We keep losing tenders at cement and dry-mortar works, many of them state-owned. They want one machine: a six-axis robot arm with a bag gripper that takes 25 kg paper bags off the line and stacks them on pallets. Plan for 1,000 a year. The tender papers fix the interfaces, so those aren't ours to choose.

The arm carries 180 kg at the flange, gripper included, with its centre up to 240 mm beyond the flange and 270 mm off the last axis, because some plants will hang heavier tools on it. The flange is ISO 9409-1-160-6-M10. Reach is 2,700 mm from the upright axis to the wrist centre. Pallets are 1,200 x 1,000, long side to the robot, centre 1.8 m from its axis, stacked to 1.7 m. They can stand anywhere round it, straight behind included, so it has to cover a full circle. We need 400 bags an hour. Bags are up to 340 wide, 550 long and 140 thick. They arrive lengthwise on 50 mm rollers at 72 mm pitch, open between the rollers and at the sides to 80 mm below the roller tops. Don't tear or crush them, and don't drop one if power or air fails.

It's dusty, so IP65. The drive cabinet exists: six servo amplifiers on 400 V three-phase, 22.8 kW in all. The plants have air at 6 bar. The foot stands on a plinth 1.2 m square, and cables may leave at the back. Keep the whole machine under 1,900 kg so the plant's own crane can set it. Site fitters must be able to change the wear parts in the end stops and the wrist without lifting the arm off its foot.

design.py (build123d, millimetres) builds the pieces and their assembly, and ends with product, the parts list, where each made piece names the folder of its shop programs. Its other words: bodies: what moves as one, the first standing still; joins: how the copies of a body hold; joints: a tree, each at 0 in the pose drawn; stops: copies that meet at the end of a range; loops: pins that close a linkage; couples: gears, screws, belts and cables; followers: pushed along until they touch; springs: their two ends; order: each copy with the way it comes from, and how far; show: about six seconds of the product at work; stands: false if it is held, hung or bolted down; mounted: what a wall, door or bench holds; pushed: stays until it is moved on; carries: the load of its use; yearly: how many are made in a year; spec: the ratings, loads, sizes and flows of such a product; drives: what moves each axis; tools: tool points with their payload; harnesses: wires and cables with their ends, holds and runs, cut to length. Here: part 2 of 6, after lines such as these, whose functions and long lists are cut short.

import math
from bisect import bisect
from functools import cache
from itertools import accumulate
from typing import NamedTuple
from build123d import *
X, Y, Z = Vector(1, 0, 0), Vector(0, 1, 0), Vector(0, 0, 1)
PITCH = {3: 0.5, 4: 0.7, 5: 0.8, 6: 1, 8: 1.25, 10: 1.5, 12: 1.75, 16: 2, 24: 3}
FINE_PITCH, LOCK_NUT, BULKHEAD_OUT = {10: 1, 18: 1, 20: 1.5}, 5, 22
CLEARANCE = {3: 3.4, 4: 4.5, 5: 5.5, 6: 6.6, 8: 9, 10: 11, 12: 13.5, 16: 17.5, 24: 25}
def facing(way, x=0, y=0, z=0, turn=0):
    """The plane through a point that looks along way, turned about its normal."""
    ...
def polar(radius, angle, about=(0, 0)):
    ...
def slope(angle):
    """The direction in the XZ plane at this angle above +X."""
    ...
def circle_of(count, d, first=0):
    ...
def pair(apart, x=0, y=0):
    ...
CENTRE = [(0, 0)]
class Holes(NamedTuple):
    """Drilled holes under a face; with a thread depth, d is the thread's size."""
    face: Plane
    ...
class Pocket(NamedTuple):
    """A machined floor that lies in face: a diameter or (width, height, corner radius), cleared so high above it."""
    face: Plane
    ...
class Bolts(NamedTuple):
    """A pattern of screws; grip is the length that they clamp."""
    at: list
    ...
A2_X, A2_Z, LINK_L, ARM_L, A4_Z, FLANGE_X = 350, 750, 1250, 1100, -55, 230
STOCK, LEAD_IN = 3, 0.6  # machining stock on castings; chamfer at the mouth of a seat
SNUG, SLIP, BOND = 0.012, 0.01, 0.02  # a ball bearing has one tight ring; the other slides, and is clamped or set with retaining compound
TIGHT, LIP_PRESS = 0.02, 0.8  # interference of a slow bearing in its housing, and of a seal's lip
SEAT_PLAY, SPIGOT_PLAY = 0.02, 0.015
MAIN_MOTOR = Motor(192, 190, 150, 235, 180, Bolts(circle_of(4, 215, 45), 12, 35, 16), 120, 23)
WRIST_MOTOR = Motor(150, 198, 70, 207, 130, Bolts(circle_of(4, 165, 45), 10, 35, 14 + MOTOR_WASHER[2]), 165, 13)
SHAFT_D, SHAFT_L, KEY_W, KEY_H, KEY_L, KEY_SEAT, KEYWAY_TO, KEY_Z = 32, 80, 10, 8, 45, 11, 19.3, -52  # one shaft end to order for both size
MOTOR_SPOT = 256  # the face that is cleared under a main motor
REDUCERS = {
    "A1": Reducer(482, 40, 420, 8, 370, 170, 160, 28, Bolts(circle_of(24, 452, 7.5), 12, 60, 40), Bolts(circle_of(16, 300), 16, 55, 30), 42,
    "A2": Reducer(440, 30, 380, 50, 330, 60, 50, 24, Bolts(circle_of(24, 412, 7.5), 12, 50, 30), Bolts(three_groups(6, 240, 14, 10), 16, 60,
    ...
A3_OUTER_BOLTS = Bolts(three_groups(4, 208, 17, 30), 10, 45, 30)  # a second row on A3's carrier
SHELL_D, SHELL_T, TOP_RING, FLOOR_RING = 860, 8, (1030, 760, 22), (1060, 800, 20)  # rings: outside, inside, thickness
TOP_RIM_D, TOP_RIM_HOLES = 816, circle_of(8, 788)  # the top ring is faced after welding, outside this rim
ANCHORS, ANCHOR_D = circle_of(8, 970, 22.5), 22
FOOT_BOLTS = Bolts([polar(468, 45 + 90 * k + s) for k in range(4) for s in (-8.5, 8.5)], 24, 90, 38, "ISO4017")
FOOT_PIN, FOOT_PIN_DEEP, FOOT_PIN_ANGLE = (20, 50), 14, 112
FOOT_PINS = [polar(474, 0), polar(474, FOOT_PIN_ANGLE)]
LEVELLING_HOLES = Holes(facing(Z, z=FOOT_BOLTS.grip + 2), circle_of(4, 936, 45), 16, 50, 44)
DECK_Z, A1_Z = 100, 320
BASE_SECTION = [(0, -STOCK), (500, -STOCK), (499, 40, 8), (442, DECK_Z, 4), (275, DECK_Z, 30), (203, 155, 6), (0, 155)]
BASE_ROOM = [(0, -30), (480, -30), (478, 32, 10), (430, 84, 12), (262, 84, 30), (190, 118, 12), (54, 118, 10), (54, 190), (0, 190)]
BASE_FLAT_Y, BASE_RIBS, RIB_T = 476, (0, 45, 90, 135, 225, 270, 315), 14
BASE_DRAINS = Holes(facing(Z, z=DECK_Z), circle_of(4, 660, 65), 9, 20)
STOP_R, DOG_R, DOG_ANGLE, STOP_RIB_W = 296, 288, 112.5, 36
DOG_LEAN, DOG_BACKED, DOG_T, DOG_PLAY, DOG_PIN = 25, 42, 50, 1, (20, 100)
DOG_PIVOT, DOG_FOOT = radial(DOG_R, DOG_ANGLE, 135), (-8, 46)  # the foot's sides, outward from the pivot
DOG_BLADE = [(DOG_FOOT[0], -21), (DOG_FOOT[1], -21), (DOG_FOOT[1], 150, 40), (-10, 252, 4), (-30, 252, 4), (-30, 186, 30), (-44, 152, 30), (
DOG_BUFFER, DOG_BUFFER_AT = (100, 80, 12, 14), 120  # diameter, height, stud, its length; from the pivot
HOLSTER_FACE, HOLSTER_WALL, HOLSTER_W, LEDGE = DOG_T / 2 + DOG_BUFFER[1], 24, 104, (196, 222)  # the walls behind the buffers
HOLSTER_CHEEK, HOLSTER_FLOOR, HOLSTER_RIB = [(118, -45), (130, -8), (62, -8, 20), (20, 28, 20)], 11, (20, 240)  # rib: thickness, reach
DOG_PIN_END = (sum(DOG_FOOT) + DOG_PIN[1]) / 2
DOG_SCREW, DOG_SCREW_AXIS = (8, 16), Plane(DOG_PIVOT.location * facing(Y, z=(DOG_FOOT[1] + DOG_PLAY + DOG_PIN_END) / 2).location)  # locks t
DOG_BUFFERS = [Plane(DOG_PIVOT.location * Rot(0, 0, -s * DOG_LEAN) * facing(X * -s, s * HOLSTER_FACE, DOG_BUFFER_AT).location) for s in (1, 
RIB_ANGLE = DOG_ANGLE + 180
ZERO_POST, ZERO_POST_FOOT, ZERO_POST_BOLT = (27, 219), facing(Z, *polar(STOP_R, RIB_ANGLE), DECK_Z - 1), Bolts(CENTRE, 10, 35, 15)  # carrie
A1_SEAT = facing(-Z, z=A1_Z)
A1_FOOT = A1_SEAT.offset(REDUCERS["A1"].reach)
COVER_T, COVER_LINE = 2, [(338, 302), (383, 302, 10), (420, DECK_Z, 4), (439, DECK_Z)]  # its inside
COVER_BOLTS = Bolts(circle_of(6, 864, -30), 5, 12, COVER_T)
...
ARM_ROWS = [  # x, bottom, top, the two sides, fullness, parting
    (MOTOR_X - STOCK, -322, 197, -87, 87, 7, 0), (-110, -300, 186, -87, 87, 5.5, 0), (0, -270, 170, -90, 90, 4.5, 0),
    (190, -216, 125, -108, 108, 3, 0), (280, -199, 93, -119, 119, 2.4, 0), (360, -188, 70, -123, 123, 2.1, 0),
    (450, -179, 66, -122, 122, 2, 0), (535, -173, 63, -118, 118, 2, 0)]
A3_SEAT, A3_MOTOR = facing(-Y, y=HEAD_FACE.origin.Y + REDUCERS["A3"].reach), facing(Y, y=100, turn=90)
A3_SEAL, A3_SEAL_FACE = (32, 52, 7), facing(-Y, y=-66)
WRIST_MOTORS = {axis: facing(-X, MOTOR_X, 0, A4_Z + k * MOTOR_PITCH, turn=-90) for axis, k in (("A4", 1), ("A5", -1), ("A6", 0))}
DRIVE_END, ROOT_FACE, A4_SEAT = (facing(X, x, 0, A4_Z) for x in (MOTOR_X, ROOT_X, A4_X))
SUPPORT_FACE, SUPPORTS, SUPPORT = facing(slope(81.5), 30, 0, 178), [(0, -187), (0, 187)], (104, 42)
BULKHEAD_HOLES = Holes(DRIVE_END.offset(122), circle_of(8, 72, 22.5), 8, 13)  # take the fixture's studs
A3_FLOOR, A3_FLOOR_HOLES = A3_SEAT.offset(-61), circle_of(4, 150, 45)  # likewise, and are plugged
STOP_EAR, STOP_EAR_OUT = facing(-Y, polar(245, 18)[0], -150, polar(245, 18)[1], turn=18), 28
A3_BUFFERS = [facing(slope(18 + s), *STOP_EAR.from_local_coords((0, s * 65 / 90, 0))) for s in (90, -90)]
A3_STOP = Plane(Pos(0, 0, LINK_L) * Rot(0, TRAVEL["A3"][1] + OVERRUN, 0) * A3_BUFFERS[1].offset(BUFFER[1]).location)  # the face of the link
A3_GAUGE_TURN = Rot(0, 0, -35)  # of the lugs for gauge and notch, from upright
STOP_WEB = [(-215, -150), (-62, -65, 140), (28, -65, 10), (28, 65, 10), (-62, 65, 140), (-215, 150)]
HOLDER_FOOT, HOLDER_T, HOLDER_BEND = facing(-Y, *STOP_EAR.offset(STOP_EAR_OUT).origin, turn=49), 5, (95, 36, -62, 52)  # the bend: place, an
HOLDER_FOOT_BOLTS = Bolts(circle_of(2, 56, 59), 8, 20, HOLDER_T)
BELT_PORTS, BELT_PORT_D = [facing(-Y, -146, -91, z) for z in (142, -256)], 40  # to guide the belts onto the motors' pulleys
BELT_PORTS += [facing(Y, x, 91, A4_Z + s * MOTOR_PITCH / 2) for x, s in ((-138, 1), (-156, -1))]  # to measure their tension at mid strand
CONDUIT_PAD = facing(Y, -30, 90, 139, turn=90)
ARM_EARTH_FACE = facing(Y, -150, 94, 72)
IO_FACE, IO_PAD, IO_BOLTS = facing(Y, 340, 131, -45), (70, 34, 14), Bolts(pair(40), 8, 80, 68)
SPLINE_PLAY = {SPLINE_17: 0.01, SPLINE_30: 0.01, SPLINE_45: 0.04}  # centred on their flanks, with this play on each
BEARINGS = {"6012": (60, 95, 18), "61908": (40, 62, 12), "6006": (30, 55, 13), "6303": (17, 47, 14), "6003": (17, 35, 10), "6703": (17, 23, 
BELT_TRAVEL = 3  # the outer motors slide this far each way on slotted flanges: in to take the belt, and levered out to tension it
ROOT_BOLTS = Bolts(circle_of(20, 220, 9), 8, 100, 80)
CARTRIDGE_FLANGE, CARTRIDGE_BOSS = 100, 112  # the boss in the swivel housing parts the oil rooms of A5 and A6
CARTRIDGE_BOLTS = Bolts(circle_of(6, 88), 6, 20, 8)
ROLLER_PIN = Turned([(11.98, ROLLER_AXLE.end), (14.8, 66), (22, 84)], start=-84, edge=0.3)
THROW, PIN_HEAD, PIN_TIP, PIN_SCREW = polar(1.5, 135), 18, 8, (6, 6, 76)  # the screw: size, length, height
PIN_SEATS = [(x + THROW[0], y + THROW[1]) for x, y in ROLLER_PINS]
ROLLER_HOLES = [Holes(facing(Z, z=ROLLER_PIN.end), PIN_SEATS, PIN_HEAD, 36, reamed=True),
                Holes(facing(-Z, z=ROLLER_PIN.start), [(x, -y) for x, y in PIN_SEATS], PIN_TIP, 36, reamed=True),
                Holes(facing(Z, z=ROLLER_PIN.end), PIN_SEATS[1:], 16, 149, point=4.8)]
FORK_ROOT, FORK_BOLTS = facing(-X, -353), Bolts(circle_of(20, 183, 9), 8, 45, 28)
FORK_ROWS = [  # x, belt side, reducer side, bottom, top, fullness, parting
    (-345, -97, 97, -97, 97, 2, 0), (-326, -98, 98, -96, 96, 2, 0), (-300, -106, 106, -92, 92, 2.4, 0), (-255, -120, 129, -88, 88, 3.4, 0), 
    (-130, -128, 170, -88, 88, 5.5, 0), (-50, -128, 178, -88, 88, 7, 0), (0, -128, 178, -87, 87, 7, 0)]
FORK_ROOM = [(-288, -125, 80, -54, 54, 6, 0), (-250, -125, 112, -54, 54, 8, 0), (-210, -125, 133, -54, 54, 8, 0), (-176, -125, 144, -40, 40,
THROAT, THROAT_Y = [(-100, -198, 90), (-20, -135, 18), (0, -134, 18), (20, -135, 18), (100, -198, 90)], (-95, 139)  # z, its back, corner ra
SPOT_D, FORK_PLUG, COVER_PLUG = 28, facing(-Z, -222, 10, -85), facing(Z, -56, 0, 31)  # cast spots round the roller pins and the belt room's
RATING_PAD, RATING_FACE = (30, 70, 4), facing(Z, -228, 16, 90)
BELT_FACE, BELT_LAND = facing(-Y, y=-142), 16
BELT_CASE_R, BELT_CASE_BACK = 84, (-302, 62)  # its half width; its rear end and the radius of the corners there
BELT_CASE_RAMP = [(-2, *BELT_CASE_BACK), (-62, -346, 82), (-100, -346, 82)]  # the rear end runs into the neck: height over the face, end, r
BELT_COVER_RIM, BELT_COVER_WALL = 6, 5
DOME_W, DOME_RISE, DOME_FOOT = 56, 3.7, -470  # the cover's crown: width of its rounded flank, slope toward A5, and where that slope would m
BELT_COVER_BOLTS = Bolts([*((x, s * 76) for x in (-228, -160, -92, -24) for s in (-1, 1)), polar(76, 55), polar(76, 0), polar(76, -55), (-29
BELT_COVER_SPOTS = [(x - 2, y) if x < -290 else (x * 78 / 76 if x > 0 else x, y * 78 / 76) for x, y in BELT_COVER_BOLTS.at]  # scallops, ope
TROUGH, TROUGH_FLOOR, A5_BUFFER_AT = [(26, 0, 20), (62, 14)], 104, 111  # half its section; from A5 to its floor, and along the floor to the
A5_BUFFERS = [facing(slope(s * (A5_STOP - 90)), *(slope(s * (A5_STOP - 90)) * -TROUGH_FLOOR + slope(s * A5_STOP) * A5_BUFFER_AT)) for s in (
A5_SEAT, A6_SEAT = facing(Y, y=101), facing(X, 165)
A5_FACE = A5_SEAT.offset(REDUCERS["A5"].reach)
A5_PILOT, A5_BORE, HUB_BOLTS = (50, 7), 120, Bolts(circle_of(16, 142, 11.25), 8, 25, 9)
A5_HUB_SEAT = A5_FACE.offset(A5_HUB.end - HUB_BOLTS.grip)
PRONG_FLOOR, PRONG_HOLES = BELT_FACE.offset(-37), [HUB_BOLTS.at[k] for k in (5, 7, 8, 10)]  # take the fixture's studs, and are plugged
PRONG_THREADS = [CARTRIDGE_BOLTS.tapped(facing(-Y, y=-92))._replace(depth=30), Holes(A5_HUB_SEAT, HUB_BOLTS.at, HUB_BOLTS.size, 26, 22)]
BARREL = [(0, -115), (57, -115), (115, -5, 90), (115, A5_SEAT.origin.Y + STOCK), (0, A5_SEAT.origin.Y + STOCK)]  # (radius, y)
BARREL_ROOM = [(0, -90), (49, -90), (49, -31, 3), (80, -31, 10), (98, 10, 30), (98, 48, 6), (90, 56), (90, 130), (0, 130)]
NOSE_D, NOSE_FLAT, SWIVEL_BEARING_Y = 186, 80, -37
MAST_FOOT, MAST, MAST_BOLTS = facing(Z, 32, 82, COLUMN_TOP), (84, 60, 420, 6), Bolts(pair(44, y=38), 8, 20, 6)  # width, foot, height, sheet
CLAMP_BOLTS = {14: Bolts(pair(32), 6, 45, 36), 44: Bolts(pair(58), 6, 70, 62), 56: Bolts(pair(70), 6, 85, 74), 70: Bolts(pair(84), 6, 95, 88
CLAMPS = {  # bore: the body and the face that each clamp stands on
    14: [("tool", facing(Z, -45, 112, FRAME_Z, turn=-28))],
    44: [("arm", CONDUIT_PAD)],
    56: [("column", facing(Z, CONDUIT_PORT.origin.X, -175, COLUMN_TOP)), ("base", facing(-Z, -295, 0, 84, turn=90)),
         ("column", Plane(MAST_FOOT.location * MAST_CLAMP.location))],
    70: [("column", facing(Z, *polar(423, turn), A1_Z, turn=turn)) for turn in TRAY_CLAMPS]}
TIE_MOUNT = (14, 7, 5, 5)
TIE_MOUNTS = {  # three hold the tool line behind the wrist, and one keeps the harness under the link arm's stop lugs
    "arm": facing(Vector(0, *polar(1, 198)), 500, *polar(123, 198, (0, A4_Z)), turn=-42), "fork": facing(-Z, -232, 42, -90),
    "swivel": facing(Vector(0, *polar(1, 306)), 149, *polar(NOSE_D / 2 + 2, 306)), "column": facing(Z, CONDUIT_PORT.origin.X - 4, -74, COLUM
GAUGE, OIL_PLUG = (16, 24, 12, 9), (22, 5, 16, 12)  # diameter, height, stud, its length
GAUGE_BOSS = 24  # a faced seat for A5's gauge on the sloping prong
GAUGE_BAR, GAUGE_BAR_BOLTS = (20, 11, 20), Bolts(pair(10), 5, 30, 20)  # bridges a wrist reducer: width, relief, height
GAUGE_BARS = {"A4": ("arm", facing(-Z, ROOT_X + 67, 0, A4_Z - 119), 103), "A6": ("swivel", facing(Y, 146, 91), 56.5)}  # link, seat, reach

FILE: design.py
GAUGES = {  # the link, the face, and the length of the feeler; at the axis's zero the probe pushes it into a notch of the next link
    "A1": ("column", facing(Z, *polar(STOP_R, RIB_ANGLE), COLUMN_TOP), 90),
    "A2": ("column", Plane(A2_BUFFERS[0].location * facing(Y, 0, BUFFER_LUG[1] / 2, -48).location), 90),
    "A3": ("link arm", Plane(HEAD_FACE.location * A3_GAUGE_TURN * Pos(0, 180, 62)), 90),
    "A5": ("fork", facing(Y, -123, 174), 70),
    **{axis: (link, Plane(seat.location * Pos(reach, 0, GAUGE_BAR[2])), feeler) for (axis, (link, seat, reach)), feeler in zip(GAUGE_BARS.items(), (36, 14))}}
FEELER_GAP, NOTCH = 3, (10, 2.5, 3)
TAPER_PLUG = (10, 8)
ROOT_PLUGS = [facing(Y * s, 0, s * 121, 41) for s in (1, -1)]  # fill and drain A4
TAPER_PLUGS = [("arm", facing(Z, 0, -78, REDUCERS["A3"].flange / 2), 34),  # link, face, depth; the drain of A3, and two each for A5 and A6
               *(("swivel", facing(slope(a), y=34).offset(115), 20) for a in (120, 240)),
               *(("swivel", facing(Vector(0, -1, s).normalized(), 105).offset(93), 46) for s in (1, -1)),
               *(("fork", Plane(PRONG_FLOOR.location * Pos(*at)), 43) for at in PRONG_HOLES),
               *(("arm", Plane(A3_FLOOR.location * Pos(*at)), 15) for at in A3_FLOOR_HOLES), ("fork", FORK_PLUG, 33)]
OIL_PLUGS = [("column", facing(Z, 20, 180, COLUMN_TOP - 1)), ("column", Plane(A2_MOTOR.location * Pos(150, 0, 2))),
             ("column", Plane(A2_MOTOR.location * Pos(-150, 0, 2))), ("link arm", Plane(HEAD_FACE.location * Pos(25, -35, HEAD_DISH[1] - 1))),
             ("base", facing(-Z, 78, 0, 119))]


# ---------------------------------------------------------------- sketches and features


def outline(points):
    """A face in XY through corners (x, y) or (x, y, radius)."""
    bends = []
    for before, here, after in zip(points[-1:] + points[:-1], points, points[1:] + points[:1]):
        corner = Vector(*here[:2])
        if len(here) == 2:
            bends.append([corner])
            continue
        a, b = ((Vector(*p[:2]) - corner).normalized() for p in (before, after))
        half = math.acos(a.dot(b)) / 2
        leg, rise = here[2] / math.tan(half), here[2] / math.sin(half) - here[2]
        bends.append([corner + a * leg, corner + (a + b).normalized() * rise, corner + b * leg])
    edges = []
    for bend, following in zip(bends, bends[1:] + bends[:1]):
        edges += [Edge.make_three_point_arc(*bend)] if len(bend) == 3 else []
        edges.append(Edge.make_line(bend[-1], following[0]))
    face = Face(Wire(edges))
    return face if face.normal_at().Z > 0 else -face


def symmetric(half):
    """The outline of these corners and their mirror images in the Y axis."""
    return outline(half + [(-x, *rest) for x, *rest in half[::-1]])


def oblong(w, h, r=0, x=0, y=0):
    return outline([(x + u * w / 2, y + v * h / 2, r)[:3 if r else 2] for u, v in ((-1, -1), (1, -1), (1, 1), (-1, 1))])


def disc(d, x=0, y=0):
    return Face(Wire.make_circle(d / 2, Plane((x, y, 0))))


def hexagon(flats):
    return outline(circle_of(6, flats / math.cos(math.pi / 6)))


def octagon(w, cut):
    half = w / 2
    return outline([p for x, y in ((1, 1), (-1, 1), (-1, -1), (1, -1)) for p in [(x * half, y * (half - cut)), (x * (half - cut), y * half)][::x * y]])


def inset(sketch, by):
    face = Face(sketch.outer_wire().offset_2d(-by))
    return face if face.normal_at().Z > 0 else -face


def prism(sketch, z0, z1, face=Plane.XY, round0=0, round1=0, draft=0):
    """The sketch drawn from z0 to z1 above face, its two rims rounded."""
    start, rise = Pos(0, 0, z0) * sketch, Z * (z1 - z0)
    solid = Solid.extrude_taper(start, rise, draft) if draft else Solid.extrude(start, rise)
    for z, radius in ((z0, round0), (z1, round1)):
        if radius:
            solid = solid.fillet(radius, solid.edges().filter_by_position(Axis.Z, z - 0.01, z + 0.01))
    return face.location * solid


def rod(d, z0, z1, face=Plane.XY, at=(0, 0), round0=0, round1=0):
    return prism(disc(d, *at), z0, z1, face, round0, round1)


def spun(points, face=Plane.XY):
    """The section (radius, height) revolved about the normal of face."""
    return face.location * Solid.revolve(Plane.XZ * outline(points), 360, Axis.Z)


def cut(*tools):
    add(list(tools), mode=Mode.SUBTRACT)


def blend(builder, boss, radius):
    """Adds the boss, with a fillet where it meets what is there."""
    before = builder.part
    add(boss)
    fillet(new_edges(before, boss, combined=builder.part), radius)


def machine(*features):
    """Cuts holes and pockets into the part that is being built."""
    for f in features:
        if isinstance(f, Holes) and f.thread:
            core = (f.d - f.pitch) / 2
            tool = spun([(0, 0), (f.d / 2, 0), (f.d / 2, -f.thread), (core, -f.thread), (core, -f.depth), (0, -f.depth)])
        elif isinstance(f, Holes):
            tool = spun([(0, 0), (f.d / 2, 0), (f.d / 2, -f.depth), (0, -f.depth - f.point)]) if f.point else rod(f.d, -f.depth, 0)
        elif isinstance(f.size, tuple):
            tool = prism(oblong(*f.size), 0, f.high)
        elif f.island:
            tool = rod(f.size, 0, f.high) - rod(f.island, 0, f.high)
        elif f.fit:
            r = f.size / 2
            tool = spun([(0, 0), (r, 0), (r, f.high - LEAD_IN), (r + LEAD_IN, f.high), (0, f.high)])
        else:
            tool = rod(f.size, 0, f.high)
        cut(*(f.face.location * Pos(*at) * tool for at in f.at))


def flank(steps, start, edge, side):
    """The corners (radius, z) of a round piece's outside (side 1) or bore (side -1), its standing edges chamfered."""
    points, z0 = [], start
    for k, (*ds, z1) in enumerate(steps):
        r0, r1 = ds[0] / 2, ds[-1] / 2
        rise = side * (r0 - steps[k - 1][-2] / 2) if k else 9
        fall = side * (r1 - steps[k + 1][0] / 2) if k + 1 < len(steps) else 9
        points += [(r0 - side * edge, z0), (r0, z0 + edge)] if rise > 2.5 * edge and r0 == r1 else [(r0, z0)]
        points += [(r1, z1 - edge), (r1 - side * edge, z1)] if fall > 2.5 * edge and r0 == r1 else [(r1, z1)]
        z0 = z1
    return [p for p, q in zip(points, [None] + points) if p != q]


def half_section(t):
    bore = flank(t.inside, t.start, t.edge, -1) or [(0, t.start), (0, t.end)]
    return Plane.XZ * outline(flank(t.outside, t.start, t.edge, 1) + bore[::-1])


def half_tooth(teeth, radius, count=None):
    """Half the angle that a 20 degree involute tooth takes up at this radius."""
    count, pressure = count or teeth.count, math.radians(20)
    pitch_r = teeth.module * count / 2
    roll = math.acos(min(1, pitch_r * math.cos(pressure) / radius))
    return math.degrees((math.pi * teeth.module / 2 - teeth.backlash) / (2 * pitch_r) + math.tan(pressure) - pressure - math.tan(roll) + roll)


def toothed(teeth, root, tip, play=0):
    """The corners of a gear or spline, one tooth on +X; root and tip are in modules from the pitch circle."""
    radii = [teeth.module * (teeth.count / 2 + h) for h in (root, -0.5, 0.25, tip)]
    side = [(r, half_tooth(teeth, r) + math.degrees(play / r)) for r in radii]
    tooth = [(r, -a) for r, a in side] + side[::-1]
    return [polar(r, a + 360 * k / teeth.count) for k in range(teeth.count) for r, a in tooth]


def spline_bore(teeth):
    return toothed(teeth, -1, 1.2, SPLINE_PLAY[teeth])


def cut_teeth(teeth, z0, z1):
    cut(prism(pierced(disc(teeth.tip + 2), outline(toothed(teeth, -1.25, 1.05))), z0, z1))


def groove(kind):
    side = [(kind.d / 2 + high, *rest) for high, *rest in kind.groove]
    return outline(side + [(x, -y, *r) for x, y, *r in side[::-1]])


def cut_grooves(kind, z0, z1):
    tool = prism(groove(kind), z0, z1)
    cut(*(Rot(0, 0, 360 * k / kind.count) * tool for k in range(kind.count)))


def cut_keyway(z0, z1):
    cut(prism(oblong(KEYWAY_TO, KEY_W, x=KEYWAY_TO / 2), z0, z1))


def section(x, y0, y1, z0, z1, n, mid, draft):
    """The outline across X at x: y0 to y1 wide at height mid, z0 to z1 high; n is 2 for an ellipse, 6 for nearly square."""
    y, half, edges = (y0 + y1) / 2, (y1 - y0) / 2, []
    for high, power in zip((z1 - mid, z0 - mid), n):
        lean = min(draft * abs(high), 0.6 * half)
        turns = [k * math.pi / 400 for k in range(401)]
        rise = [abs(math.sin(t)) ** (2 / power) if 0 < k < 400 else 0 for k, t in enumerate(turns)]
        fine = [Vector(x, y + (half - lean * r) * math.copysign(abs(math.cos(t)) ** (2 / power), math.cos(t)), mid + high * r) for t, r in zip(turns, rise)]
        run = [0, *accumulate((b - a).length for a, b in zip(fine, fine[1:]))]
        spots = [(bisect(run, s := run[-1] * k / 12) - 1, s) for k in range(1, 12)]
        points = [fine[0], *(fine[i] + (fine[i + 1] - fine[i]) * ((s - run[i]) / (run[i + 1] - run[i])) for i, s in spots), fine[-1]]
        ways = [Vector(0, -lean, way * high).normalized() * (run[-1] / 12) for way in (1, -1)]
        edges.append(Edge.make_spline(points, ways, parameters=list(range(13)), scale=False))
    return Wire(edges)


def even(rows, count=20):
    """Rows at even steps, on curves that pass through the given ones and never overshoot them."""
    flat = [(*r[:5], *(r[5] if isinstance(r[5], tuple) else (r[5], r[5])), r[6]) for r in rows]
    steps = [math.hypot(b[0] - a[0], max(abs(v - u) for u, v in zip(a[1:5], b[1:5]))) for a, b in zip(flat, flat[1:])]
    rates = [[(v - u) / h for u, v in zip(a, b)] for a, b, h in zip(flat, flat[1:], steps)]
    slopes = [rates[0], *([2 * p * q / (p + q) if p * q > 0 else 0 for p, q in zip(a, b)] for a, b in zip(rates, rates[1:])), rates[-1]]
    out = []
    for i in range(count):
        s, k = i * sum(steps) / (count - 1), 0
        while k < len(steps) - 1 and s > steps[k]:
            s, k = s - steps[k], k + 1
        t, h = s / steps[k], steps[k]
        r = [(1 + 2 * t) * (1 - t) ** 2 * a + t * (1 - t) ** 2 * h * p + t * t * (3 - 2 * t) * b + t * t * (t - 1) * h * q
             for a, b, p, q in zip(flat[k], flat[k + 1], slopes[k], slopes[k + 1])]
        out.append((*r[:5], (r[5], r[6]), r[7]))
    return out


def body(rows, wall=0, at=Plane.XY, draft=1.5):
    """A smooth solid along X through the rows; with a wall, the room inside it."""
    def lean(k, i):
        a, b = rows[max(k - 1, 0)], rows[min(k + 1, len(rows) - 1)]
        return math.hypot(1, (b[i] - a[i]) / (b[0] - a[0]))

    inner = [(r[0], *(r[i] + wall * lean(k, i) * (1 if i % 2 else -1) for i in range(1, 5)), *r[5:]) for k, r in enumerate(rows)]
    return Solid.make_loft([at * section(*r, math.tan(math.radians(draft))) for r in even(inner)])


def turned(sizes, *features):
    with BuildPart() as part:
        revolve(half_section(sizes), Axis.Z)
        machine(*features)
    return part.part


def plate(sketch, thick, *features):
    with BuildPart() as part:
        extrude(sketch, amount=thick)
        machine(*features)
    return part.part


def through(at, d, thick, **kind):
    return Holes(facing(Z, z=thick), at, d, thick + 1, **kind)


def tapped_through(bolts, thick, at=None):
    return Holes(facing(Z, z=thick), at or bolts.at, bolts.size, thick + 5 * PITCH[bolts.size], thick + 2 * PITCH[bolts.size])


def ring(outside, inside, z0, z1):
    with BuildPart() as part:
        with BuildSketch(Plane.XY.offset(z0)):
            Circle(outside / 2)
            Circle(inside / 2, mode=Mode.SUBTRACT)
        extrude(amount=z1 - z0)
    return part.part


def casting(skin, rooms, features):
    with BuildPart() as part:
        add(skin)
        for room in rooms:
            cut(room)
        machine(*features)
    return part.part


def flipped(face):
    return Plane(face.origin, face.x_dir, -face.z_dir)


def stud_hole(face, size, length):
    return Bolts(CENTRE, size, length, 0).tapped(face)


def plug_hole(face, depth):
    size, length = TAPER_PLUG
    return Holes(face, CENTRE, size, depth, length + 3, fine=FINE_PITCH[size])


def gauge_hole(face, depth):
    return Holes(face, CENTRE, GAUGE[2], depth, GAUGE[3] + 4)


def notch(axis, at_zero=Location()):
    """The reference notch under a gauge; at_zero is where the gauge's link lies in the notched piece."""
    _, face, feeler = GAUGES[axis]
    d, deep, tip = NOTCH
    return Holes(Plane(at_zero * face.offset(2 - feeler - FEELER_GAP).location), CENTRE, d, 2 + deep - tip, point=tip)


def gauge_bar_seat(face):
    return [Pocket(face, (36, GAUGE_BAR[0] + 0.1, 5), 4, [(3, 0)]), GAUGE_BAR_BOLTS.tapped(face)]


# ---------------------------------------------------------------- castings


def holster():
    """The vee in which the stop dog rocks: two cheeks for its pin, and at each end a ribbed wall with a ledge above the buffer."""
    (low, top), (rib, reach), back = LEDGE, HOLSTER_RIB, HOLSTER_FACE + HOLSTER_WALL
    squeeze, floor = math.radians(DOG_BACKED - DOG_LEAN), HOLSTER_CHEEK[0][1]
    ledge = [(DOG_T / 2 / math.cos(squeeze) + y * math.tan(squeeze), y, 2) for y in (top, low)]
    wall = Rot(0, 0, -DOG_LEAN) * outline([(HOLSTER_FACE, 0), (back, 11), (back, top, 8), *ledge, (HOLSTER_FACE, low - 4, 4)])
    web = outline([(back - 12, floor), (reach, floor), polar(top - 30, 90 - DOG_LEAN, polar(back - 2, -DOG_LEAN))])
    with BuildPart() as part:
        for z0, z1 in ((DOG_PIN_END - DOG_PIN[1], DOG_FOOT[0] - DOG_PLAY), (DOG_FOOT[1] + DOG_PLAY, DOG_PIN_END)):
            add(prism(symmetric(HOLSTER_CHEEK), z0, z1, DOG_PIVOT))
        add(prism(oblong(2 * HOLSTER_FACE, HOLSTER_FLOOR, y=floor + HOLSTER_FLOOR / 2), DOG_FOOT[0] - 4, DOG_FOOT[1] + 4, DOG_PIVOT))
        for turn in (0, 180):
            side = Plane(DOG_PIVOT.location * Rot(0, turn, 0))
            add([prism(wall, -HOLSTER_W / 2, HOLSTER_W / 2, side), prism(web, -rib / 2, rib / 2, side)])
        add(spun([(0, 0), (COVER_LINE[2][0] + 12, 0), (COVER_LINE[1][0] - 6, COVER_LINE[1][1]), (0, COVER_LINE[1][1])]), mode=Mode.INTERSECT)
    return part.part


@cache
def base_skin():
    with BuildPart() as part:
        revolve(Plane.XZ * outline(BASE_SECTION), Axis.Z)
        for turn in (0, 180):
            cut(prism(outline([(BASE_FLAT_Y, -10), (520, -10), (520, 110), (BASE_FLAT_Y - 4, 110)]), -200, 200, Plane(Rot(0, 0, turn) * Plane.YZ.location)))
        for k in range(4):  # pockets for the foot bolts
            cut(prism(oblong(126, 210, 27, x=492), -120, -FOOT_BOLTS.grip - 2, facing(-Z, turn=45 + 90 * k), round1=4, draft=2))
        cut(*(prism(oblong(96, 62, 29, x=18), -120, -FOOT_BOLTS.grip - 2, facing(-Z, x, y, turn=-math.degrees(math.atan2(y, x))), round1=4, draft=2)
              for x, y in FOOT_PINS))
        add(prism(outline([(-530, -STOCK), (-441, -STOCK), (-445, 202, 4), (-530, 202)]), -176, 176, Plane.XZ))  # connector wall
        cut(prism(oblong(500, 400), 0, 100, BOX_WALL_FACE))
        add(holster())
    return part.part


@cache
def base_rooms():
    with BuildPart() as room:
        revolve(Plane.XZ * outline(BASE_ROOM), Axis.Z)
        cut(*(prism(oblong(320, RIB_T, x=340), 16, 130, facing(Z, turn=turn)) for turn in BASE_RIBS))
        cut(prism(oblong(HOLSTER_RIB[0], 2 * HOLSTER_RIB[1], 8, DOG_R), 16, 130, facing(Z, turn=DOG_ANGLE)))
        cut(*(prism(oblong(140, 232, 36, x=488), -STOCK, 130, facing(Z, turn=45 + 90 * k)) for k in range(4)))
        cut(*(rod(84, -STOCK, 130, at=at) for at in FOOT_PINS))
        cut(*(prism(oblong(400, 60, y=s * (BASE_FLAT_Y + 10)), -STOCK, 130) for s in (-1, 1)))
        for y in (-WINDOW_Y, WINDOW_Y):
            add(prism(oblong(*WINDOW), 400, 540, facing(-X, 0, y, WINDOW_Z)))
    return [room.part]


def base_features():
    under, unit = facing(-Z), REDUCERS["A1"]
    return [BASE_DRAINS, Pocket(under, 1090, STOCK + 1),
            Pocket(flipped(A1_FOOT), unit.carrier + SEAT_PLAY, PILOT_DEEP, fit=True), Pocket(facing(Z, z=CABLE_TUBE.start), 120, 24, fit=True),
            unit.output.sunk(A1_FOOT, 4), unit.output.clear(A1_FOOT),
            Pocket(facing(Z, z=FOOT_BOLTS.grip), 48, 3, FOOT_BOLTS.at), FOOT_BOLTS.clear(Plane.XY), LEVELLING_HOLES,
            Holes(facing(Z, z=FOOT_BOLTS.grip + 2), FOOT_PINS, FOOT_PIN[0], 42, reamed=True), COVER_BOLTS.tapped(facing(Z, z=DECK_Z)),
            BOX_BOLTS.tapped(POWER_BOX), BOX_BOLTS.tapped(DATA_BOX), EARTH_BOLT.tapped(EARTH_FACE), EARTH_BOLT.tapped(OUTER_EARTH_FACE),
            Holes(DOG_SCREW_AXIS.offset(HOLSTER_CHEEK[-1][1]), CENTRE, DOG_SCREW[0], 25, 20),
            Holes(DOG_PIVOT.offset(DOG_PIN_END), CENTRE, DOG_PIN[0], DOG_PIN[1] + 1, reamed=True),
            *(stud_hole(face, *DOG_BUFFER[2:]) for face in DOG_BUFFERS), EARTH_BAR_BOLTS.tapped(EARTH_BAR_FACE),
            Pocket(ZERO_POST_FOOT, 34, 4), ZERO_POST_BOLT.clear(ZERO_POST_FOOT.offset(-ZERO_POST_BOLT.grip)), *fitting_holes("base")]


@cache
def column_skin():
    side = facing(-Y)
    with BuildPart() as deck:
        revolve(Plane.XZ * outline(COLUMN_DISC), Axis.Z)
        add(prism(outline(SHELF), A1_Z - STOCK, COLUMN_TOP - 3, round1=4))
    with BuildPart() as part:
        extrude(side.offset(-CHEEK_Y[0]) * -outline(CHEEK), amount=CHEEK_Y[1] - CHEEK_Y[0], taper=1.2)
        fillet(part.faces().sort_by(Axis.Y)[-1].edges(), CHEEK_EDGE)
        add(prism(outline(TUB), -CHEEK_Y[0] - 1, -TUB_Y, side, round1=12))
        add(spun(WAIST, facing(Z, turn=-90)), mode=Mode.INTERSECT)
        blend(part, deck.part, 4.8)
        cut(prism(oblong(400, 200), 0, 30, facing(Y, 0, COLUMN_FLAT_Y, A1_Z + 40)))
        add(rod(456, -10, STOCK, A2_SEAT))
        add(rod(100, -20, STOCK, INNER_PIVOT))
        add(prism(outline(CHEEK_RIB), CHEEK_Y[1] - 1, CHEEK_Y[1] + CHEEK_RIB_H, facing(Y), round1=3, draft=5))
        add(rod(44, -26, 0, LIFTING_SEATS[-1], round1=3))
        for face in A2_BUFFERS:  # lugs behind the buffers
            add(prism(oblong(*BUFFER_LUG[:2], 12, x=30), -BUFFER_LUG[2], 0, face, round0=8))
    return part.part


@cache
def column_rooms():
    side = facing(-Y)
    with BuildPart() as seat_wall:
        add(rod(4 * A2_X, A1_Z, COLUMN_TOP))
        blend(seat_wall, prism(oblong(2 * (A2_X - WELL[1][0]), SEAT_WALL, 6, A2_X, CHEEK_Y[0] + SEAT_WALL / 2), A1_Z, A2_Z), SEAT_WALL / 2)
    with BuildPart() as room:
        add(prism(inset(outline(CHEEK), COLUMN_WALL + 2), COLUMN_WALL - CHEEK_Y[1], -CHEEK_Y[0] - COLUMN_WALL, side, round0=26, round1=8))
        add(prism(inset(outline(TUB), COLUMN_WALL + 3) & oblong(700, 900, x=-180, y=500), -60, -TUB_Y - COLUMN_WALL, side))
        add(spun(WAIST_ROOM), mode=Mode.INTERSECT)
        add(prism(outline(WELL), COLUMN_TOP, 1010))
        cut(rod(470, -70, STOCK, A2_MOTOR, round1=12), rod(90, -40, 0, INNER_PIVOT, round0=8), seat_wall.part)
        add(spun([(0, 100), (MOTOR_MOUTH / 2, 100), (MOTOR_MOUTH / 2, 155), (MOTOR_MOUTH / 2 + 15, 170), (0, 170)], A2_MOTOR))  # with a chamfered lip
        add(rod(CONDUIT_PORT_D, -2 * SEAT_WALL, 10, CONDUIT_PORT))
        revolve(Plane.XZ * outline(GEAR_ROOM), Axis.Z)
        add(rod(MAIN_MOTOR.pilot - 2 * STOCK, -40, 10, A2_MOTOR))
        add(rod(REDUCERS["A2"].spigot - 2 * STOCK, -57, 30, A2_SEAT, round0=5))
    stop_rib = prism(oblong(120, STOP_RIB_W, x=STOP_R), A1_Z - STOCK, COLUMN_TOP, facing(Z, turn=RIB_ANGLE))
    return [room.part, spun(COLUMN_RING_ROOM) - stop_rib, prism(outline(SHELF_ROOM), 300, 392, round1=6) - rod(740, 290, 400)]


def column_features():
    a1, a2 = REDUCERS["A1"], REDUCERS["A2"]
    return [Pocket(A1_SEAT, 770, STOCK + 1), Pocket(A1_SEAT, (470, 330, 12), STOCK + 1, [(-230, 300)]), Pocket(A1_SEAT.offset(-a1.sink - 2), a1.spigot + SEAT_PLAY, a1.sink + 2, fit=True),
            a1.case.tapped(A1_SEAT), TRAY_BOLTS.tapped(A1_SEAT), COLUMN_DRAINS, WELL_DRAINS, *CHEEK_HOLES, *(stud_hole(face, 12, 18) for face in LIFTING_SEATS),
            Pocket(A2_SEAT, a2.flange + 4, STOCK + 1), Pocket(A2_SEAT.offset(-a2.sink - 1), a2.spigot + SEAT_PLAY, a2.sink + 1, fit=True), a2.case.tapped(A2_SEAT),
            Pocket(A2_MOTOR, MOTOR_SPOT, STOCK + 1), *motor_seat(MAIN_MOTOR, A2_MOTOR, 30),
            Pocket(A1_MOTOR, MOTOR_SPOT, 6), *motor_seat(MAIN_MOTOR, A1_MOTOR, 6), Pocket(A1_MOTOR.offset(-36), 72, 31),
            Pocket(TUBE_SEAL_FACE, TUBE_SEAL[1], 16, fit=True),
            Pocket(INNER_PIVOT, 84, STOCK + 1), Pocket(INNER_PIVOT.offset(-TRUNNION_SEAT), BALL_JOINT[1] - TIGHT, TRUNNION_SEAT, fit=True),
            Pocket(INNER_PIVOT.offset(-42), JOINT_RELIEF, 42 - TRUNNION_SEAT),
            Pocket(BRACKET_FACE, (380, 130, 12), STOCK + 1, [(-285, 362)]), BRACKET_BOLTS.tapped(BRACKET_FACE), EARTH_BOLT.tapped(COLUMN_EARTH_FACE),
            *(stud_hole(face, *SHOULDER_BUFFER[2:]) for face in A2_BUFFERS), gauge_hole(GAUGES["A1"][1], 92), gauge_hole(GAUGES["A2"][1], 85), *fitting_holes("column")]


def motor_seat(motor, face, deep, travel=0, wall=math.inf):
    size = (motor.pilot + 0.5 + 2 * travel, motor.pilot + 0.5, motor.pilot / 2) if travel else motor.pilot + SEAT_PLAY
    return [Pocket(face.offset(-deep), size, deep, fit=not travel), motor.bolts.tapped(face, wall)]

@cache
def link_arm_skin():
    with BuildPart() as part:
        add(body(LINK_ROWS, at=LINK_AXIS))
        blend(part, rod(HEAD_D, -PILOT_DEEP, 200, HEAD_FACE, round0=6), 10)
        add(prism(A3_GAUGE_TURN * outline([(-66, 136), (66, 136), (0, 208, 26)]), 14, 62, HEAD_FACE, 5, 5))  # mastering lug
        add(prism(oblong(CABLE_COVER[0] + 6, CABLE_COVER[1] + 10, 8), -30, 0, CHANNEL))
        add([rod(34, -40, 0, facing(-Y, y=CHANNEL.origin.Y), at, round1=3) for at in LOAD_BOSSES])
        for scoop in LINK_SCOOPS:
            cut(prism(outline(scoop), -300, 300, Plane.YZ))
        blend(part, rod(HUB_D, -PILOT_DEEP, 118, HUB_FACE, round0=6, round1=12), 10)
        add(prism(outline(LEVER), LEVER_ROOT, -LEVER_FACE.origin.Y, facing(-Y), round1=8))
        add(prism(outline(LEVER_WEB), LEVER_WEB_Y, LEVER_ROOT + 1, facing(-Y), round0=8))
        for face, inward in zip(HUB_STOPS, (-21, 21)):
            add(prism(oblong(56, 118, 10, -8, inward), 0, 50, face, round1=4))
        (x0, y0, _), (x1, y1, _) = (HEAD_FACE.to_local_coords(A3_STOP.from_local_coords((0, y, 0))) for y in (-32, 32))
        add(prism(symmetric([(x0, y0, 6), (x1, y1, 6), (x1 - 16, y1 - 18, 6)]), -57, 20, HEAD_FACE, round0=4))  # stop for A3
    return part.part


@cache
def link_arm_rooms():
    with BuildPart() as room:
        add(body(LINK_ROWS[2:-1], LINK_WALL, LINK_AXIS))
        cut(prism(oblong(CHANNEL_W + 16, 1300), -CHANNEL_DEEP - 8, 20, CHANNEL, round0=12), prism(oblong(CABLE_COVER[0] + 6, 1300), -19, 20, CHANNEL))
        cut(*(prism(Pos(9, s * 9) * outline(scoop), -300, 300, Plane.YZ) for scoop, s in zip(LINK_SCOOPS, (1, -1))))
        cut(rod(HUB_MOUTH[0] + 20, 0, 440, HUB_FACE, HUB_MOUTH[1]), rod(HEAD_RECESS + 20, 0, 290, HEAD_FACE), prism(oblong(600, 1000), 0, 100))
        add([prism(oblong(70, 110, 30, 90, y), -70, 70, Plane(CHANNEL.location * Rot(0, 90, 0))) for y in CORE_WINDOWS])
        add(rod(HUB_RECESS, REDUCERS["A2"].output.grip + 2, 440, HUB_FACE, round0=14))
        add(rod(HUB_MOUTH[0], 100, 440, HUB_FACE, HUB_MOUTH[1], round0=30))
        cut(prism(outline(LEVER), LEVER_ROOT - 4, -LEVER_FACE.origin.Y + 1, facing(-Y)))
        cut(prism(outline(LEVER_WEB), 0, LEVER_ROOT, facing(-Y)))
        add(rod(HEAD_RECESS, REDUCERS["A3"].output.grip + 2, 290, HEAD_FACE, round0=12))
        add(rod(HEAD_DISH[0], HEAD_DISH[1], 40, HEAD_FACE, round0=3))
        add(prism(oblong(CHANNEL_W, 1060), -CHANNEL_DEEP, 30, CHANNEL, round0=5))
        cut(*(prism(oblong(30, 24, 6, x=-3), -14, 0, face) for face in LINK_EARTH_FACES))
        add(prism(outline(LEVER_SLOT), -DRUM_Y - LEVER_GAP / 2, -DRUM_Y + LEVER_GAP / 2, facing(-Y)))
        cut(rod(49, -6, STOCK, EYE_PAD))
    return [room.solids().sort_by(SortBy.VOLUME)[-1], rod(190, -30, 8, HUB_FACE, round1=5), rod(130, -30, 8, HEAD_FACE, round1=5)]


def link_arm_features():
    joints = [(HUB_FACE, REDUCERS["A2"]), (HEAD_FACE, REDUCERS["A3"])]
    head = EYE_PAD.origin.Y - LEVER_FACE.origin.Y
    return [*(f for face, unit in joints for f in (Pocket(flipped(face), unit.carrier + SEAT_PLAY, PILOT_DEEP, fit=True), unit.output.sunk(face, 3), unit.output.clear(face))),
            A3_OUTER_BOLTS.sunk(HEAD_FACE, 3), A3_OUTER_BOLTS.clear(HEAD_FACE),
            Pocket(EYE_PAD, 52, head, fit=True), Pocket(LEVER_FACE.offset(-LEVER_W), BALL_JOINT[0], LEVER_W - head, fit=True), KEEPER_BOLT.tapped(LEVER_FACE),
            CABLE_COVER_BOLTS.tapped(CHANNEL), *map(EARTH_BOLT.tapped, LINK_EARTH_FACES), notch("A2", Pos(-A2_X, 0, -A2_Z)), gauge_hole(GAUGES["A3"][1], 49),
            Holes(facing(-Y, y=CHANNEL.origin.Y), LOAD_BOSSES, 10, 16, 11), *JACKING_HOLES, *JACKING_RELIEFS, *fitting_holes("link arm")]


def tie_boss(link):
    return spun([(0, 0), (TIE_MOUNT[0] / 2 + 1, 0), (TIE_MOUNT[0] / 2 + 11, -7), (0, -7)], TIE_MOUNTS[link])


@cache
def arm_skin():
    with BuildPart() as part:
        add(body(ARM_ROWS, at=Plane.XZ, draft=2.5))
        add(rod(REDUCERS["A4"].flange, -36, STOCK, ROOT_FACE))
        blend(part, rod(REDUCERS["A3"].flange, -125, STOCK, A3_SEAT, round0=30), 14)
        blend(part, prism(oblong(MAIN_MOTOR.square + 4, MAIN_MOTOR.square + 4, 30), -40, STOCK, A3_MOTOR), 3)
        for at in SUPPORTS:
            blend(part, prism(oblong(*SUPPORT, 20, *at), -60, 0, SUPPORT_FACE, round1=3), 6)
        blend(part, prism(oblong(*IO_PAD), -17, 0, IO_FACE), 3)
        add(tie_boss("arm"))
        add(prism(oblong(78, 40, 8), -45, 0, CONDUIT_PAD, round0=7))
        add([*(rod(BELT_PORT_D + 16, -40, 0, face) for face in BELT_PORTS), rod(22, -12, 0, ARM_EARTH_FACE, round1=2)])
        add(prism(A3_GAUGE_TURN * oblong(28, 44, 6, y=172), -30, 18, A3_SEAT))  # carries A3's notch
        add(prism(outline(STOP_WEB), -66, -16, STOP_EAR))
        add(prism(oblong(60, 130, 10, x=-2), -20, STOP_EAR_OUT, STOP_EAR, round1=5))
    return part.part


@cache
def arm_rooms():
    with BuildPart() as room:
        add(body(ARM_ROWS, ARM_WALL, Plane.XZ, draft=2.5))
        for z0, z1 in ((-10, 20), (82, 110), (ROOT_X - MOTOR_X - 42, 800)):  # motor wall, bulkhead, wrist flange
            cut(prism(oblong(300, 700), z0, z1, DRIVE_END))
        cut(rod(316, -75, 10, A3_SEAT, round0=10), prism(oblong(190, 190, 20), -33, 10, A3_MOTOR))
        add([rod(WRIST_MOTOR.pilot - 2 * STOCK, -25, 40, face) for face in WRIST_MOTORS.values()])
        cut(rod(106, -14, 0, BULKHEAD_HOLES.face, round1=4))
        add([rod(88, 70, 110, DRIVE_END), rod(58, 100, 130, DRIVE_END)])
        add(rod(192, -50, 40, ROOT_FACE))
        add(rod(MAIN_MOTOR.pilot - 2 * STOCK - 4, -35, 40, A3_MOTOR))
    return [room.part, rod(REDUCERS["A3"].spigot - 2 * STOCK, -61, 40, A3_SEAT, round0=5)]


def arm_features():
    a3, rear = REDUCERS["A3"], WRIST_MOTORS["A6"]
    return [Pocket(rear, (560, 210, 12), STOCK + 1),
            *(f for axis, face in WRIST_MOTORS.items() for f in motor_seat(WRIST_MOTOR, face, 21, 0 if axis == "A6" else BELT_TRAVEL, 18)),
            Pocket(rear.offset(-102), BEARINGS["6012"][1] + BOND, 20, fit=True), BULKHEAD_HOLES,
            Pocket(ROOT_FACE, 260, STOCK + 1), Pocket(ROOT_FACE.offset(-6), 200 + SEAT_PLAY, 6, fit=True), ROOT_BOLTS.tapped(ROOT_FACE),
            Pocket(A3_SEAT, a3.flange + 6, 46), Pocket(A3_SEAT.offset(-a3.sink - 1), a3.spigot + SEAT_PLAY, a3.sink + 1, fit=True), a3.case.tapped(A3_SEAT),
            Pocket(A3_SEAL_FACE, A3_SEAL[1], 8, fit=True), Pocket(A3_SEAL_FACE.offset(-7), 40, 7),
            Pocket(A3_MOTOR, MOTOR_SPOT, STOCK + 1), *motor_seat(MAIN_MOTOR, A3_MOTOR, 6),
            *(Holes(SUPPORT_FACE, pair(apart, *at), size, deep + 6, deep) for at in SUPPORTS for apart, size, deep in ((72, 12, 18), (24, 8, 8))),
            *(Pocket(face.offset(-36), BELT_PORT_D, 36) for face in BELT_PORTS),
            HOLDER_FOOT_BOLTS.tapped(HOLDER_FOOT), IO_BOLTS.tapped(IO_FACE), EARTH_BOLT.tapped(ARM_EARTH_FACE),
            *(stud_hole(face, *BUFFER[2:]) for face in A3_BUFFERS), notch("A3", Pos(0, 0, -LINK_L)), *fitting_holes("arm")]


def spot(face):
    return spun([(0, 0), (SPOT_D / 2 - 1, 0), (SPOT_D / 2 + 2, 8), (0, 8)], face)


def throat():
    left, right = THROAT_Y
    return Solid.make_loft([Pos(0, 0, z) * outline([(back, left - abs(z) / 40, 16), (150, left - abs(z) / 40), (150, right + abs(z) / 40), (back, right + abs(z) / 40, r)]).outer_wire()
                            for z, back, r in THROAT], ruled=True)


def belt_case(back=BELT_CASE_BACK[0], corner=BELT_CASE_BACK[1]):
    r = BELT_CASE_R
    return outline([(back, -r, corner), (r, -r, r - 1), (r, r, r - 1), (back, r, corner)])


@cache
def fork_skin():
    with BuildPart() as part:
        add(body(FORK_ROWS))
        add(Solid.make_loft([BELT_FACE.offset(high) * belt_case(*end).outer_wire() for high, *end in [(STOCK, *BELT_CASE_BACK), *BELT_CASE_RAMP]], ruled=True))
        add(spun([(0, STOCK), (100, STOCK), (100, -20, 40), (86, -56), (0, -56)], FORK_ROOT))
        add([prism(oblong(*RATING_PAD), -8, 0, RATING_FACE, draft=5), tie_boss("fork")])
        cut(throat(), *(prism(symmetric(TROUGH), -120, 120, Plane(face.location * Rot(90, 0, 0))) for face in A5_BUFFERS))
        add(rod(166, -79, -20, BELT_FACE, round0=8))
        add(rod(180, 3, 46, A5_FACE, round1=7))
        add(rod(GAUGE_BOSS, -10, STOCK, GAUGES["A5"][1]))
        cut(spot(FORK_PLUG), *(spot(facing(Z, *at, ROLLER_PIN.end - 1.5)) for at in PIN_SEATS))
    return part.part


@cache
def fork_rooms():
    with BuildPart() as room:
        add(body(FORK_ROOM, draft=0))
        add(prism(inset(belt_case(), BELT_LAND), -37, 40, BELT_FACE, round0=4))
        add(prism(oblong(108, 106, 14, x=-231), -90, -30, BELT_FACE))
        add(rod(86, -70, 0, FORK_ROOT))
        add(rod(104, -36, 40, FORK_ROOT, round0=8))
        add(rod(64, -100, 0, BELT_FACE))
    return [room.part, rod(156, STOCK, 60, A5_HUB_SEAT, round0=3) + rod(A5_BORE - 2 * STOCK, 0, 30, A5_FACE)]


def pin_screw_holes():
    """Under the belt cover's rim; the way to the inner pin is drilled clear."""
    size, _, z = PIN_SCREW
    (outer_x, outer_y), (inner_x, inner_y) = PIN_SEATS
    return [Holes(BELT_FACE, [(outer_x, z)], size, 15, 11), Holes(BELT_FACE, [(inner_x, z)], CLEARANCE[size], inner_y - outer_y, point=2),
            Holes(BELT_FACE.offset(outer_y - inner_y), [(inner_x, z)], size, 15, 11)]


def fork_features():
    inner = PRONG_THREADS[0].face
    return [Pocket(FORK_ROOT, 220, STOCK + 1), Pocket(FORK_ROOT.offset(-6), 110 + SEAT_PLAY, 6, fit=True), FORK_BOLTS.tapped(FORK_ROOT),
            Pocket(BELT_FACE, (410, 190, 40), STOCK + 1, [(-109, 0)]), BELT_COVER_BOLTS.tapped(BELT_FACE),
            Pocket(inner, 106, 14), Pocket(inner.offset(-30), 70, 30, fit=True), *PRONG_THREADS,
            Pocket(A5_HUB_SEAT, 162, 25), Pocket(A5_HUB_SEAT.offset(-20), A5_BORE + SEAT_PLAY, 20, fit=True),
            *ROLLER_HOLES, *pin_screw_holes(), Pocket(GAUGES["A5"][1], GAUGE_BOSS + 4, STOCK + 1), gauge_hole(GAUGES["A5"][1], 42),
            *(stud_hole(face, *WRIST_BUFFER[2:]) for face in A5_BUFFERS), *fitting_holes("fork")]


@cache
def swivel_housing_skin():
    with BuildPart() as part:
        add(spun(BARREL, facing(Y, turn=180)))
        blend(part, spun([(0, 10), (50, 10), (NOSE_FLAT - 2, 62, 60), (NOSE_D / 2, 108, 60), (NOSE_D / 2, A6_SEAT.origin.X + STOCK), (0, A6_SEAT.origin.X + STOCK)], facing(X)), 8)
        for way in (Z, -Z):  # flats that meet the buffers
            cut(prism(outline([(70, 98), (86, NOSE_FLAT, 5), (134, NOSE_FLAT, 6), (146, 98)]), -60, 60, Plane((0, 0, 0), X, X.cross(way))))
        cut(rod(178, 60, 130, facing(-Y)))
        add(prism(oblong(26, 22, 5, x=-117), -16, STOCK, A5_SEAT))  # carries A5's notch
        add(tie_boss("swivel"))
    return part.part


@cache
def swivel_housing_rooms():
    with BuildPart() as room:
        add(spun(BARREL_ROOM, facing(Y, turn=180)))
        cut(rod(CARTRIDGE_BOSS, 62, 120, facing(X)))
        add(rod(64, 40, 120, facing(X)))
        add(rod(REDUCERS["A6"].spigot - 2 * STOCK, 108, 200, facing(X), round0=3))
    return [room.part]


def swivel_housing_features():
    a5, a6, inner, side = REDUCERS["A5"], REDUCERS["A6"], facing(X, 92), facing(-Y, y=SWIVEL_BEARING_Y)
    seats = [f for face, unit in ((A5_SEAT, a5), (A6_SEAT, a6))
             for f in (Pocket(face, unit.flange + 36, STOCK + 1), Pocket(face.offset(-unit.sink - 1), unit.spigot + SEAT_PLAY, unit.sink + 1, fit=True), unit.case.tapped(face))]
    return [*seats, Pocket(inner, CARTRIDGE_FLANGE + 1, 18), Pocket(inner.offset(-58), 70, 58, fit=True), CARTRIDGE_BOLTS.tapped(inner),
            Pocket(side.offset(20), 176, STOCK + 1), Pocket(side, BEARINGS["16014"][1] - TIGHT, 20, fit=True),
            notch("A5"), *gauge_bar_seat(GAUGE_BARS["A6"][1]), *fitting_holes("swivel")]


def dome(wall=0):
    """The cover's crown, a quarter ellipse in section; with a wall, the room under it."""
    foot, rims = Pos(DOME_FOOT, 0, BELT_COVER_RIM - wall), []
    for turn in (0, 20, 40, 60, 80):
        out, high = polar(1, turn)
        by = DOME_W - (DOME_W - wall) * out
        rims.append(foot * Rot(0, -DOME_RISE * high, 0) * Pos(-DOME_FOOT, 0) * (inset(belt_case(), by) if by else belt_case()).outer_wire())
    return Solid.make_loft(rims)


@cache
def belt_cover_skin():
    with BuildPart() as part:
        extrude(Pos(0, 0, BELT_COVER_RIM) * belt_case(), amount=-BELT_COVER_RIM - STOCK, taper=-2)
        add(dome())
        cut(spot(COVER_PLUG))
    return part.part


@cache
def belt_cover_rooms():
    opening = inset(belt_case(), BELT_LAND + 2)
    with BuildPart() as room:
        add(dome(BELT_COVER_WALL) & prism(opening, 0, 40))
        add(prism(opening, -20, 2))
        cut(rod(SPOT_D + 8, -9, 0, COVER_PLUG, round0=3))
    return [room.part]


def belt_cover_features():
    return [Pocket(facing(-Z), (410, 190, 40), STOCK + 1, [(-109, 0)]), Pocket(facing(Z, z=BELT_COVER_BOLTS.grip), 17, 26, BELT_COVER_SPOTS), BELT_COVER_BOLTS.clear(Plane.XY),
            plug_hole(COVER_PLUG, 14)]


@cache
def trunnion_band_skin():
    with BuildPart() as part:
        with BuildSketch():
            Circle(BAND_D / 2)
            with Locations(*TIE_RODS):
                Circle(17)
        extrude(amount=BAND_W / 2, both=True, taper=2)
        for way in (X, -X):
            add(spun([(0, 150), (28, 150), (28, TRUNNION_X[0] + 2), (23, TRUNNION_X[0] + 3), (22, TRUNNION_X[1] + 1), (0, TRUNNION_X[1] + 3)], facing(way)))
    return part.part


@cache
def trunnion_band_rooms():
    return [rod(DRUM_D - 2 * STOCK, -45, 45)]


def trunnion_band_features():
    shoulder, end = TRUNNION_X
    journals = [f for way in (X, -X) for f in (Pocket(facing(way).offset(end), 60, 4), Pocket(facing(way).offset(shoulder), 84, end - shoulder, island=TRUNNION_D))]
    return [*journals, Pocket(facing(Z, z=-BAND_W / 2 - 0.5), DRUM_D + 0.2, BAND_W + 1), Holes(facing(Z, z=BAND_W / 2), TIE_RODS, CLEARANCE[12], BAND_W + 1)]


def make_base():
    return casting(base_skin(), base_rooms(), base_features())


def make_column():
    return casting(column_skin(), column_rooms(), column_features())


def make_link_arm():
    return casting(link_arm_skin(), link_arm_rooms(), link_arm_features())


def make_arm():
    return casting(arm_skin(), arm_rooms(), arm_features())


def make_fork():
    return casting(fork_skin(), fork_rooms(), fork_features())


def make_swivel_housing():
    return casting(swivel_housing_skin(), swivel_housing_rooms(), swivel_housing_features())


def make_belt_cover():
    return casting(belt_cover_skin(), belt_cover_rooms(), belt_cover_features())


def make_trunnion_band():
    return casting(trunnion_band_skin(), trunnion_band_rooms(), trunnion_band_features())


def clamp_holes(owner):
    return [CLAMP_BOLTS[d].tapped(face) for d, places in CLAMPS.items() for on, face in places if on == owner]


def fitting_holes(owner):
    """Seats and threads for the plugs and cable clamps of a link."""
    holes = [plug_hole(face, depth) for on, face, depth in TAPER_PLUGS if on == owner]
    holes += [f for on, face in OIL_PLUGS if on == owner for f in (Pocket(face, OIL_PLUG[0] + 2, 6), Holes(face, CENTRE, OIL_PLUG[2], 40, OIL_PLUG[3] + 4))]
    holes += [stud_hole(face, *TIE_MOUNT[2:]) for on, face in TIE_MOUNTS.items() if on == owner]
    if owner == "column":
        return [*holes, MAST_BOLTS.tapped(MAST_FOOT), CLAMP_BOLTS[56].tapped(CLAMPS[56][0][1])]
    return holes + clamp_holes(owner)


# ---------------------------------------------------------------- pedestal, covers and boxes


def pierced(sketch, *holes):
    """The sketch less holes, each (diameter, places) or a sketch."""
    inner = [w for h in holes for w in ([disc(h[0], *at) for at in h[1]] if isinstance(h, tuple) else [h])]
    return Face(sketch.outer_wire(), [h.outer_wire() for h in inner])


def top_ring_flat():
    outside, inside, thick = TOP_RING
    face, sketch = facing(Z, z=thick), pierced(disc(outside), disc(inside), (26, FOOT_BOLTS.at))
    return (sketch, thick + STOCK, through(TOP_RIM_HOLES, 9, thick + STOCK), Pocket(face, outside + 30, STOCK, island=TOP_RIM_D),
            Holes(face, FOOT_PINS, FOOT_PIN[0], FOOT_PIN_DEEP, reamed=True))


def stop_dog_flat():
    return outline(DOG_BLADE), DOG_T, Holes(facing(X, DOG_FOOT[1], 0, DOG_T / 2), CENTRE, DOG_PIN[0] + 0.2, DOG_FOOT[1] - DOG_FOOT[0] + 1)


def gauge_bar_flat(axis):
    """Lying on its side; y points away from the seat."""
    (wide, relief, high), reach = GAUGE_BAR, GAUGE_BARS[axis][2]
    shape = outline([(-10, 0), (16, 0), (16, relief, 3), (reach + 11, relief), (reach + 11, high), (-10, high)])
    return shape, wide, GAUGE_BAR_BOLTS.clear(facing(Y, z=wide / 2)), gauge_hole(facing(Y, reach, high, wide / 2), 18)


def zero_post_holes():
    return [ZERO_POST_BOLT.tapped(facing(-Z)), notch("A1", ZERO_POST_FOOT.location.inverse())]


def floor_ring_flat():
    return pierced(disc(FLOOR_RING[0]), disc(FLOOR_RING[1]), (ANCHOR_D, ANCHORS)), FLOOR_RING[2]


def power_lid_flat():
    holes = (CLEARANCE[6], BOX_BOLTS.at), (PANEL_HOLE, [TOOL_AT, AIR_AT]), oblong(*POWER_CUTOUT, 3, *POWER_AT)
    return pierced(oblong(BOX_W, BOX_H, 10), *holes), LID_T, tapped_through(POWER_BOLTS, LID_T)


def data_lid_flat():
    posts = [(BOARD_AT[0] + x, BOARD_AT[1] + y) for x, y in BOARD_BOLTS.at]
    return pierced(oblong(BOX_W, BOX_H, 10), (CLEARANCE[6], BOX_BOLTS.at), (PANEL_HOLE, [DATA_AT])), LID_T, through(posts, STANDOFF[0], LID_T)


def tray_flat():
    taps = [tuple(face.from_local_coords(at))[:2] for _, face in CLAMPS[70] for at in CLAMP_BOLTS[70].at]
    holes = disc(TRAY[1]), (CLEARANCE[8], [(x, -y) for x, y in TRAY_BOLTS.at])
    return pierced(disc(TRAY[0]), *holes), TRAY[2], tapped_through(CLAMP_BOLTS[70], TRAY[2], taps)


def cable_cover_flat():
    holes = (CLEARANCE[5], CABLE_COVER_BOLTS.at), (CLEARANCE[6], [(x, y) for x, _ in HOLDER_BOLTS.at for y in LINK_HOLDERS])
    return pierced(oblong(*CABLE_COVER[:2], 6), *holes), CABLE_COVER[2]


def end_plate_outline():
    return disc(DRUM_D + 8).fuse(*(disc(34, *at) for at in TIE_RODS)).face()


def rear_plate_flat():
    return pierced(end_plate_outline(), disc(DRUM_PORT)), END_T, through(TIE_RODS, CLEARANCE[12], END_T)
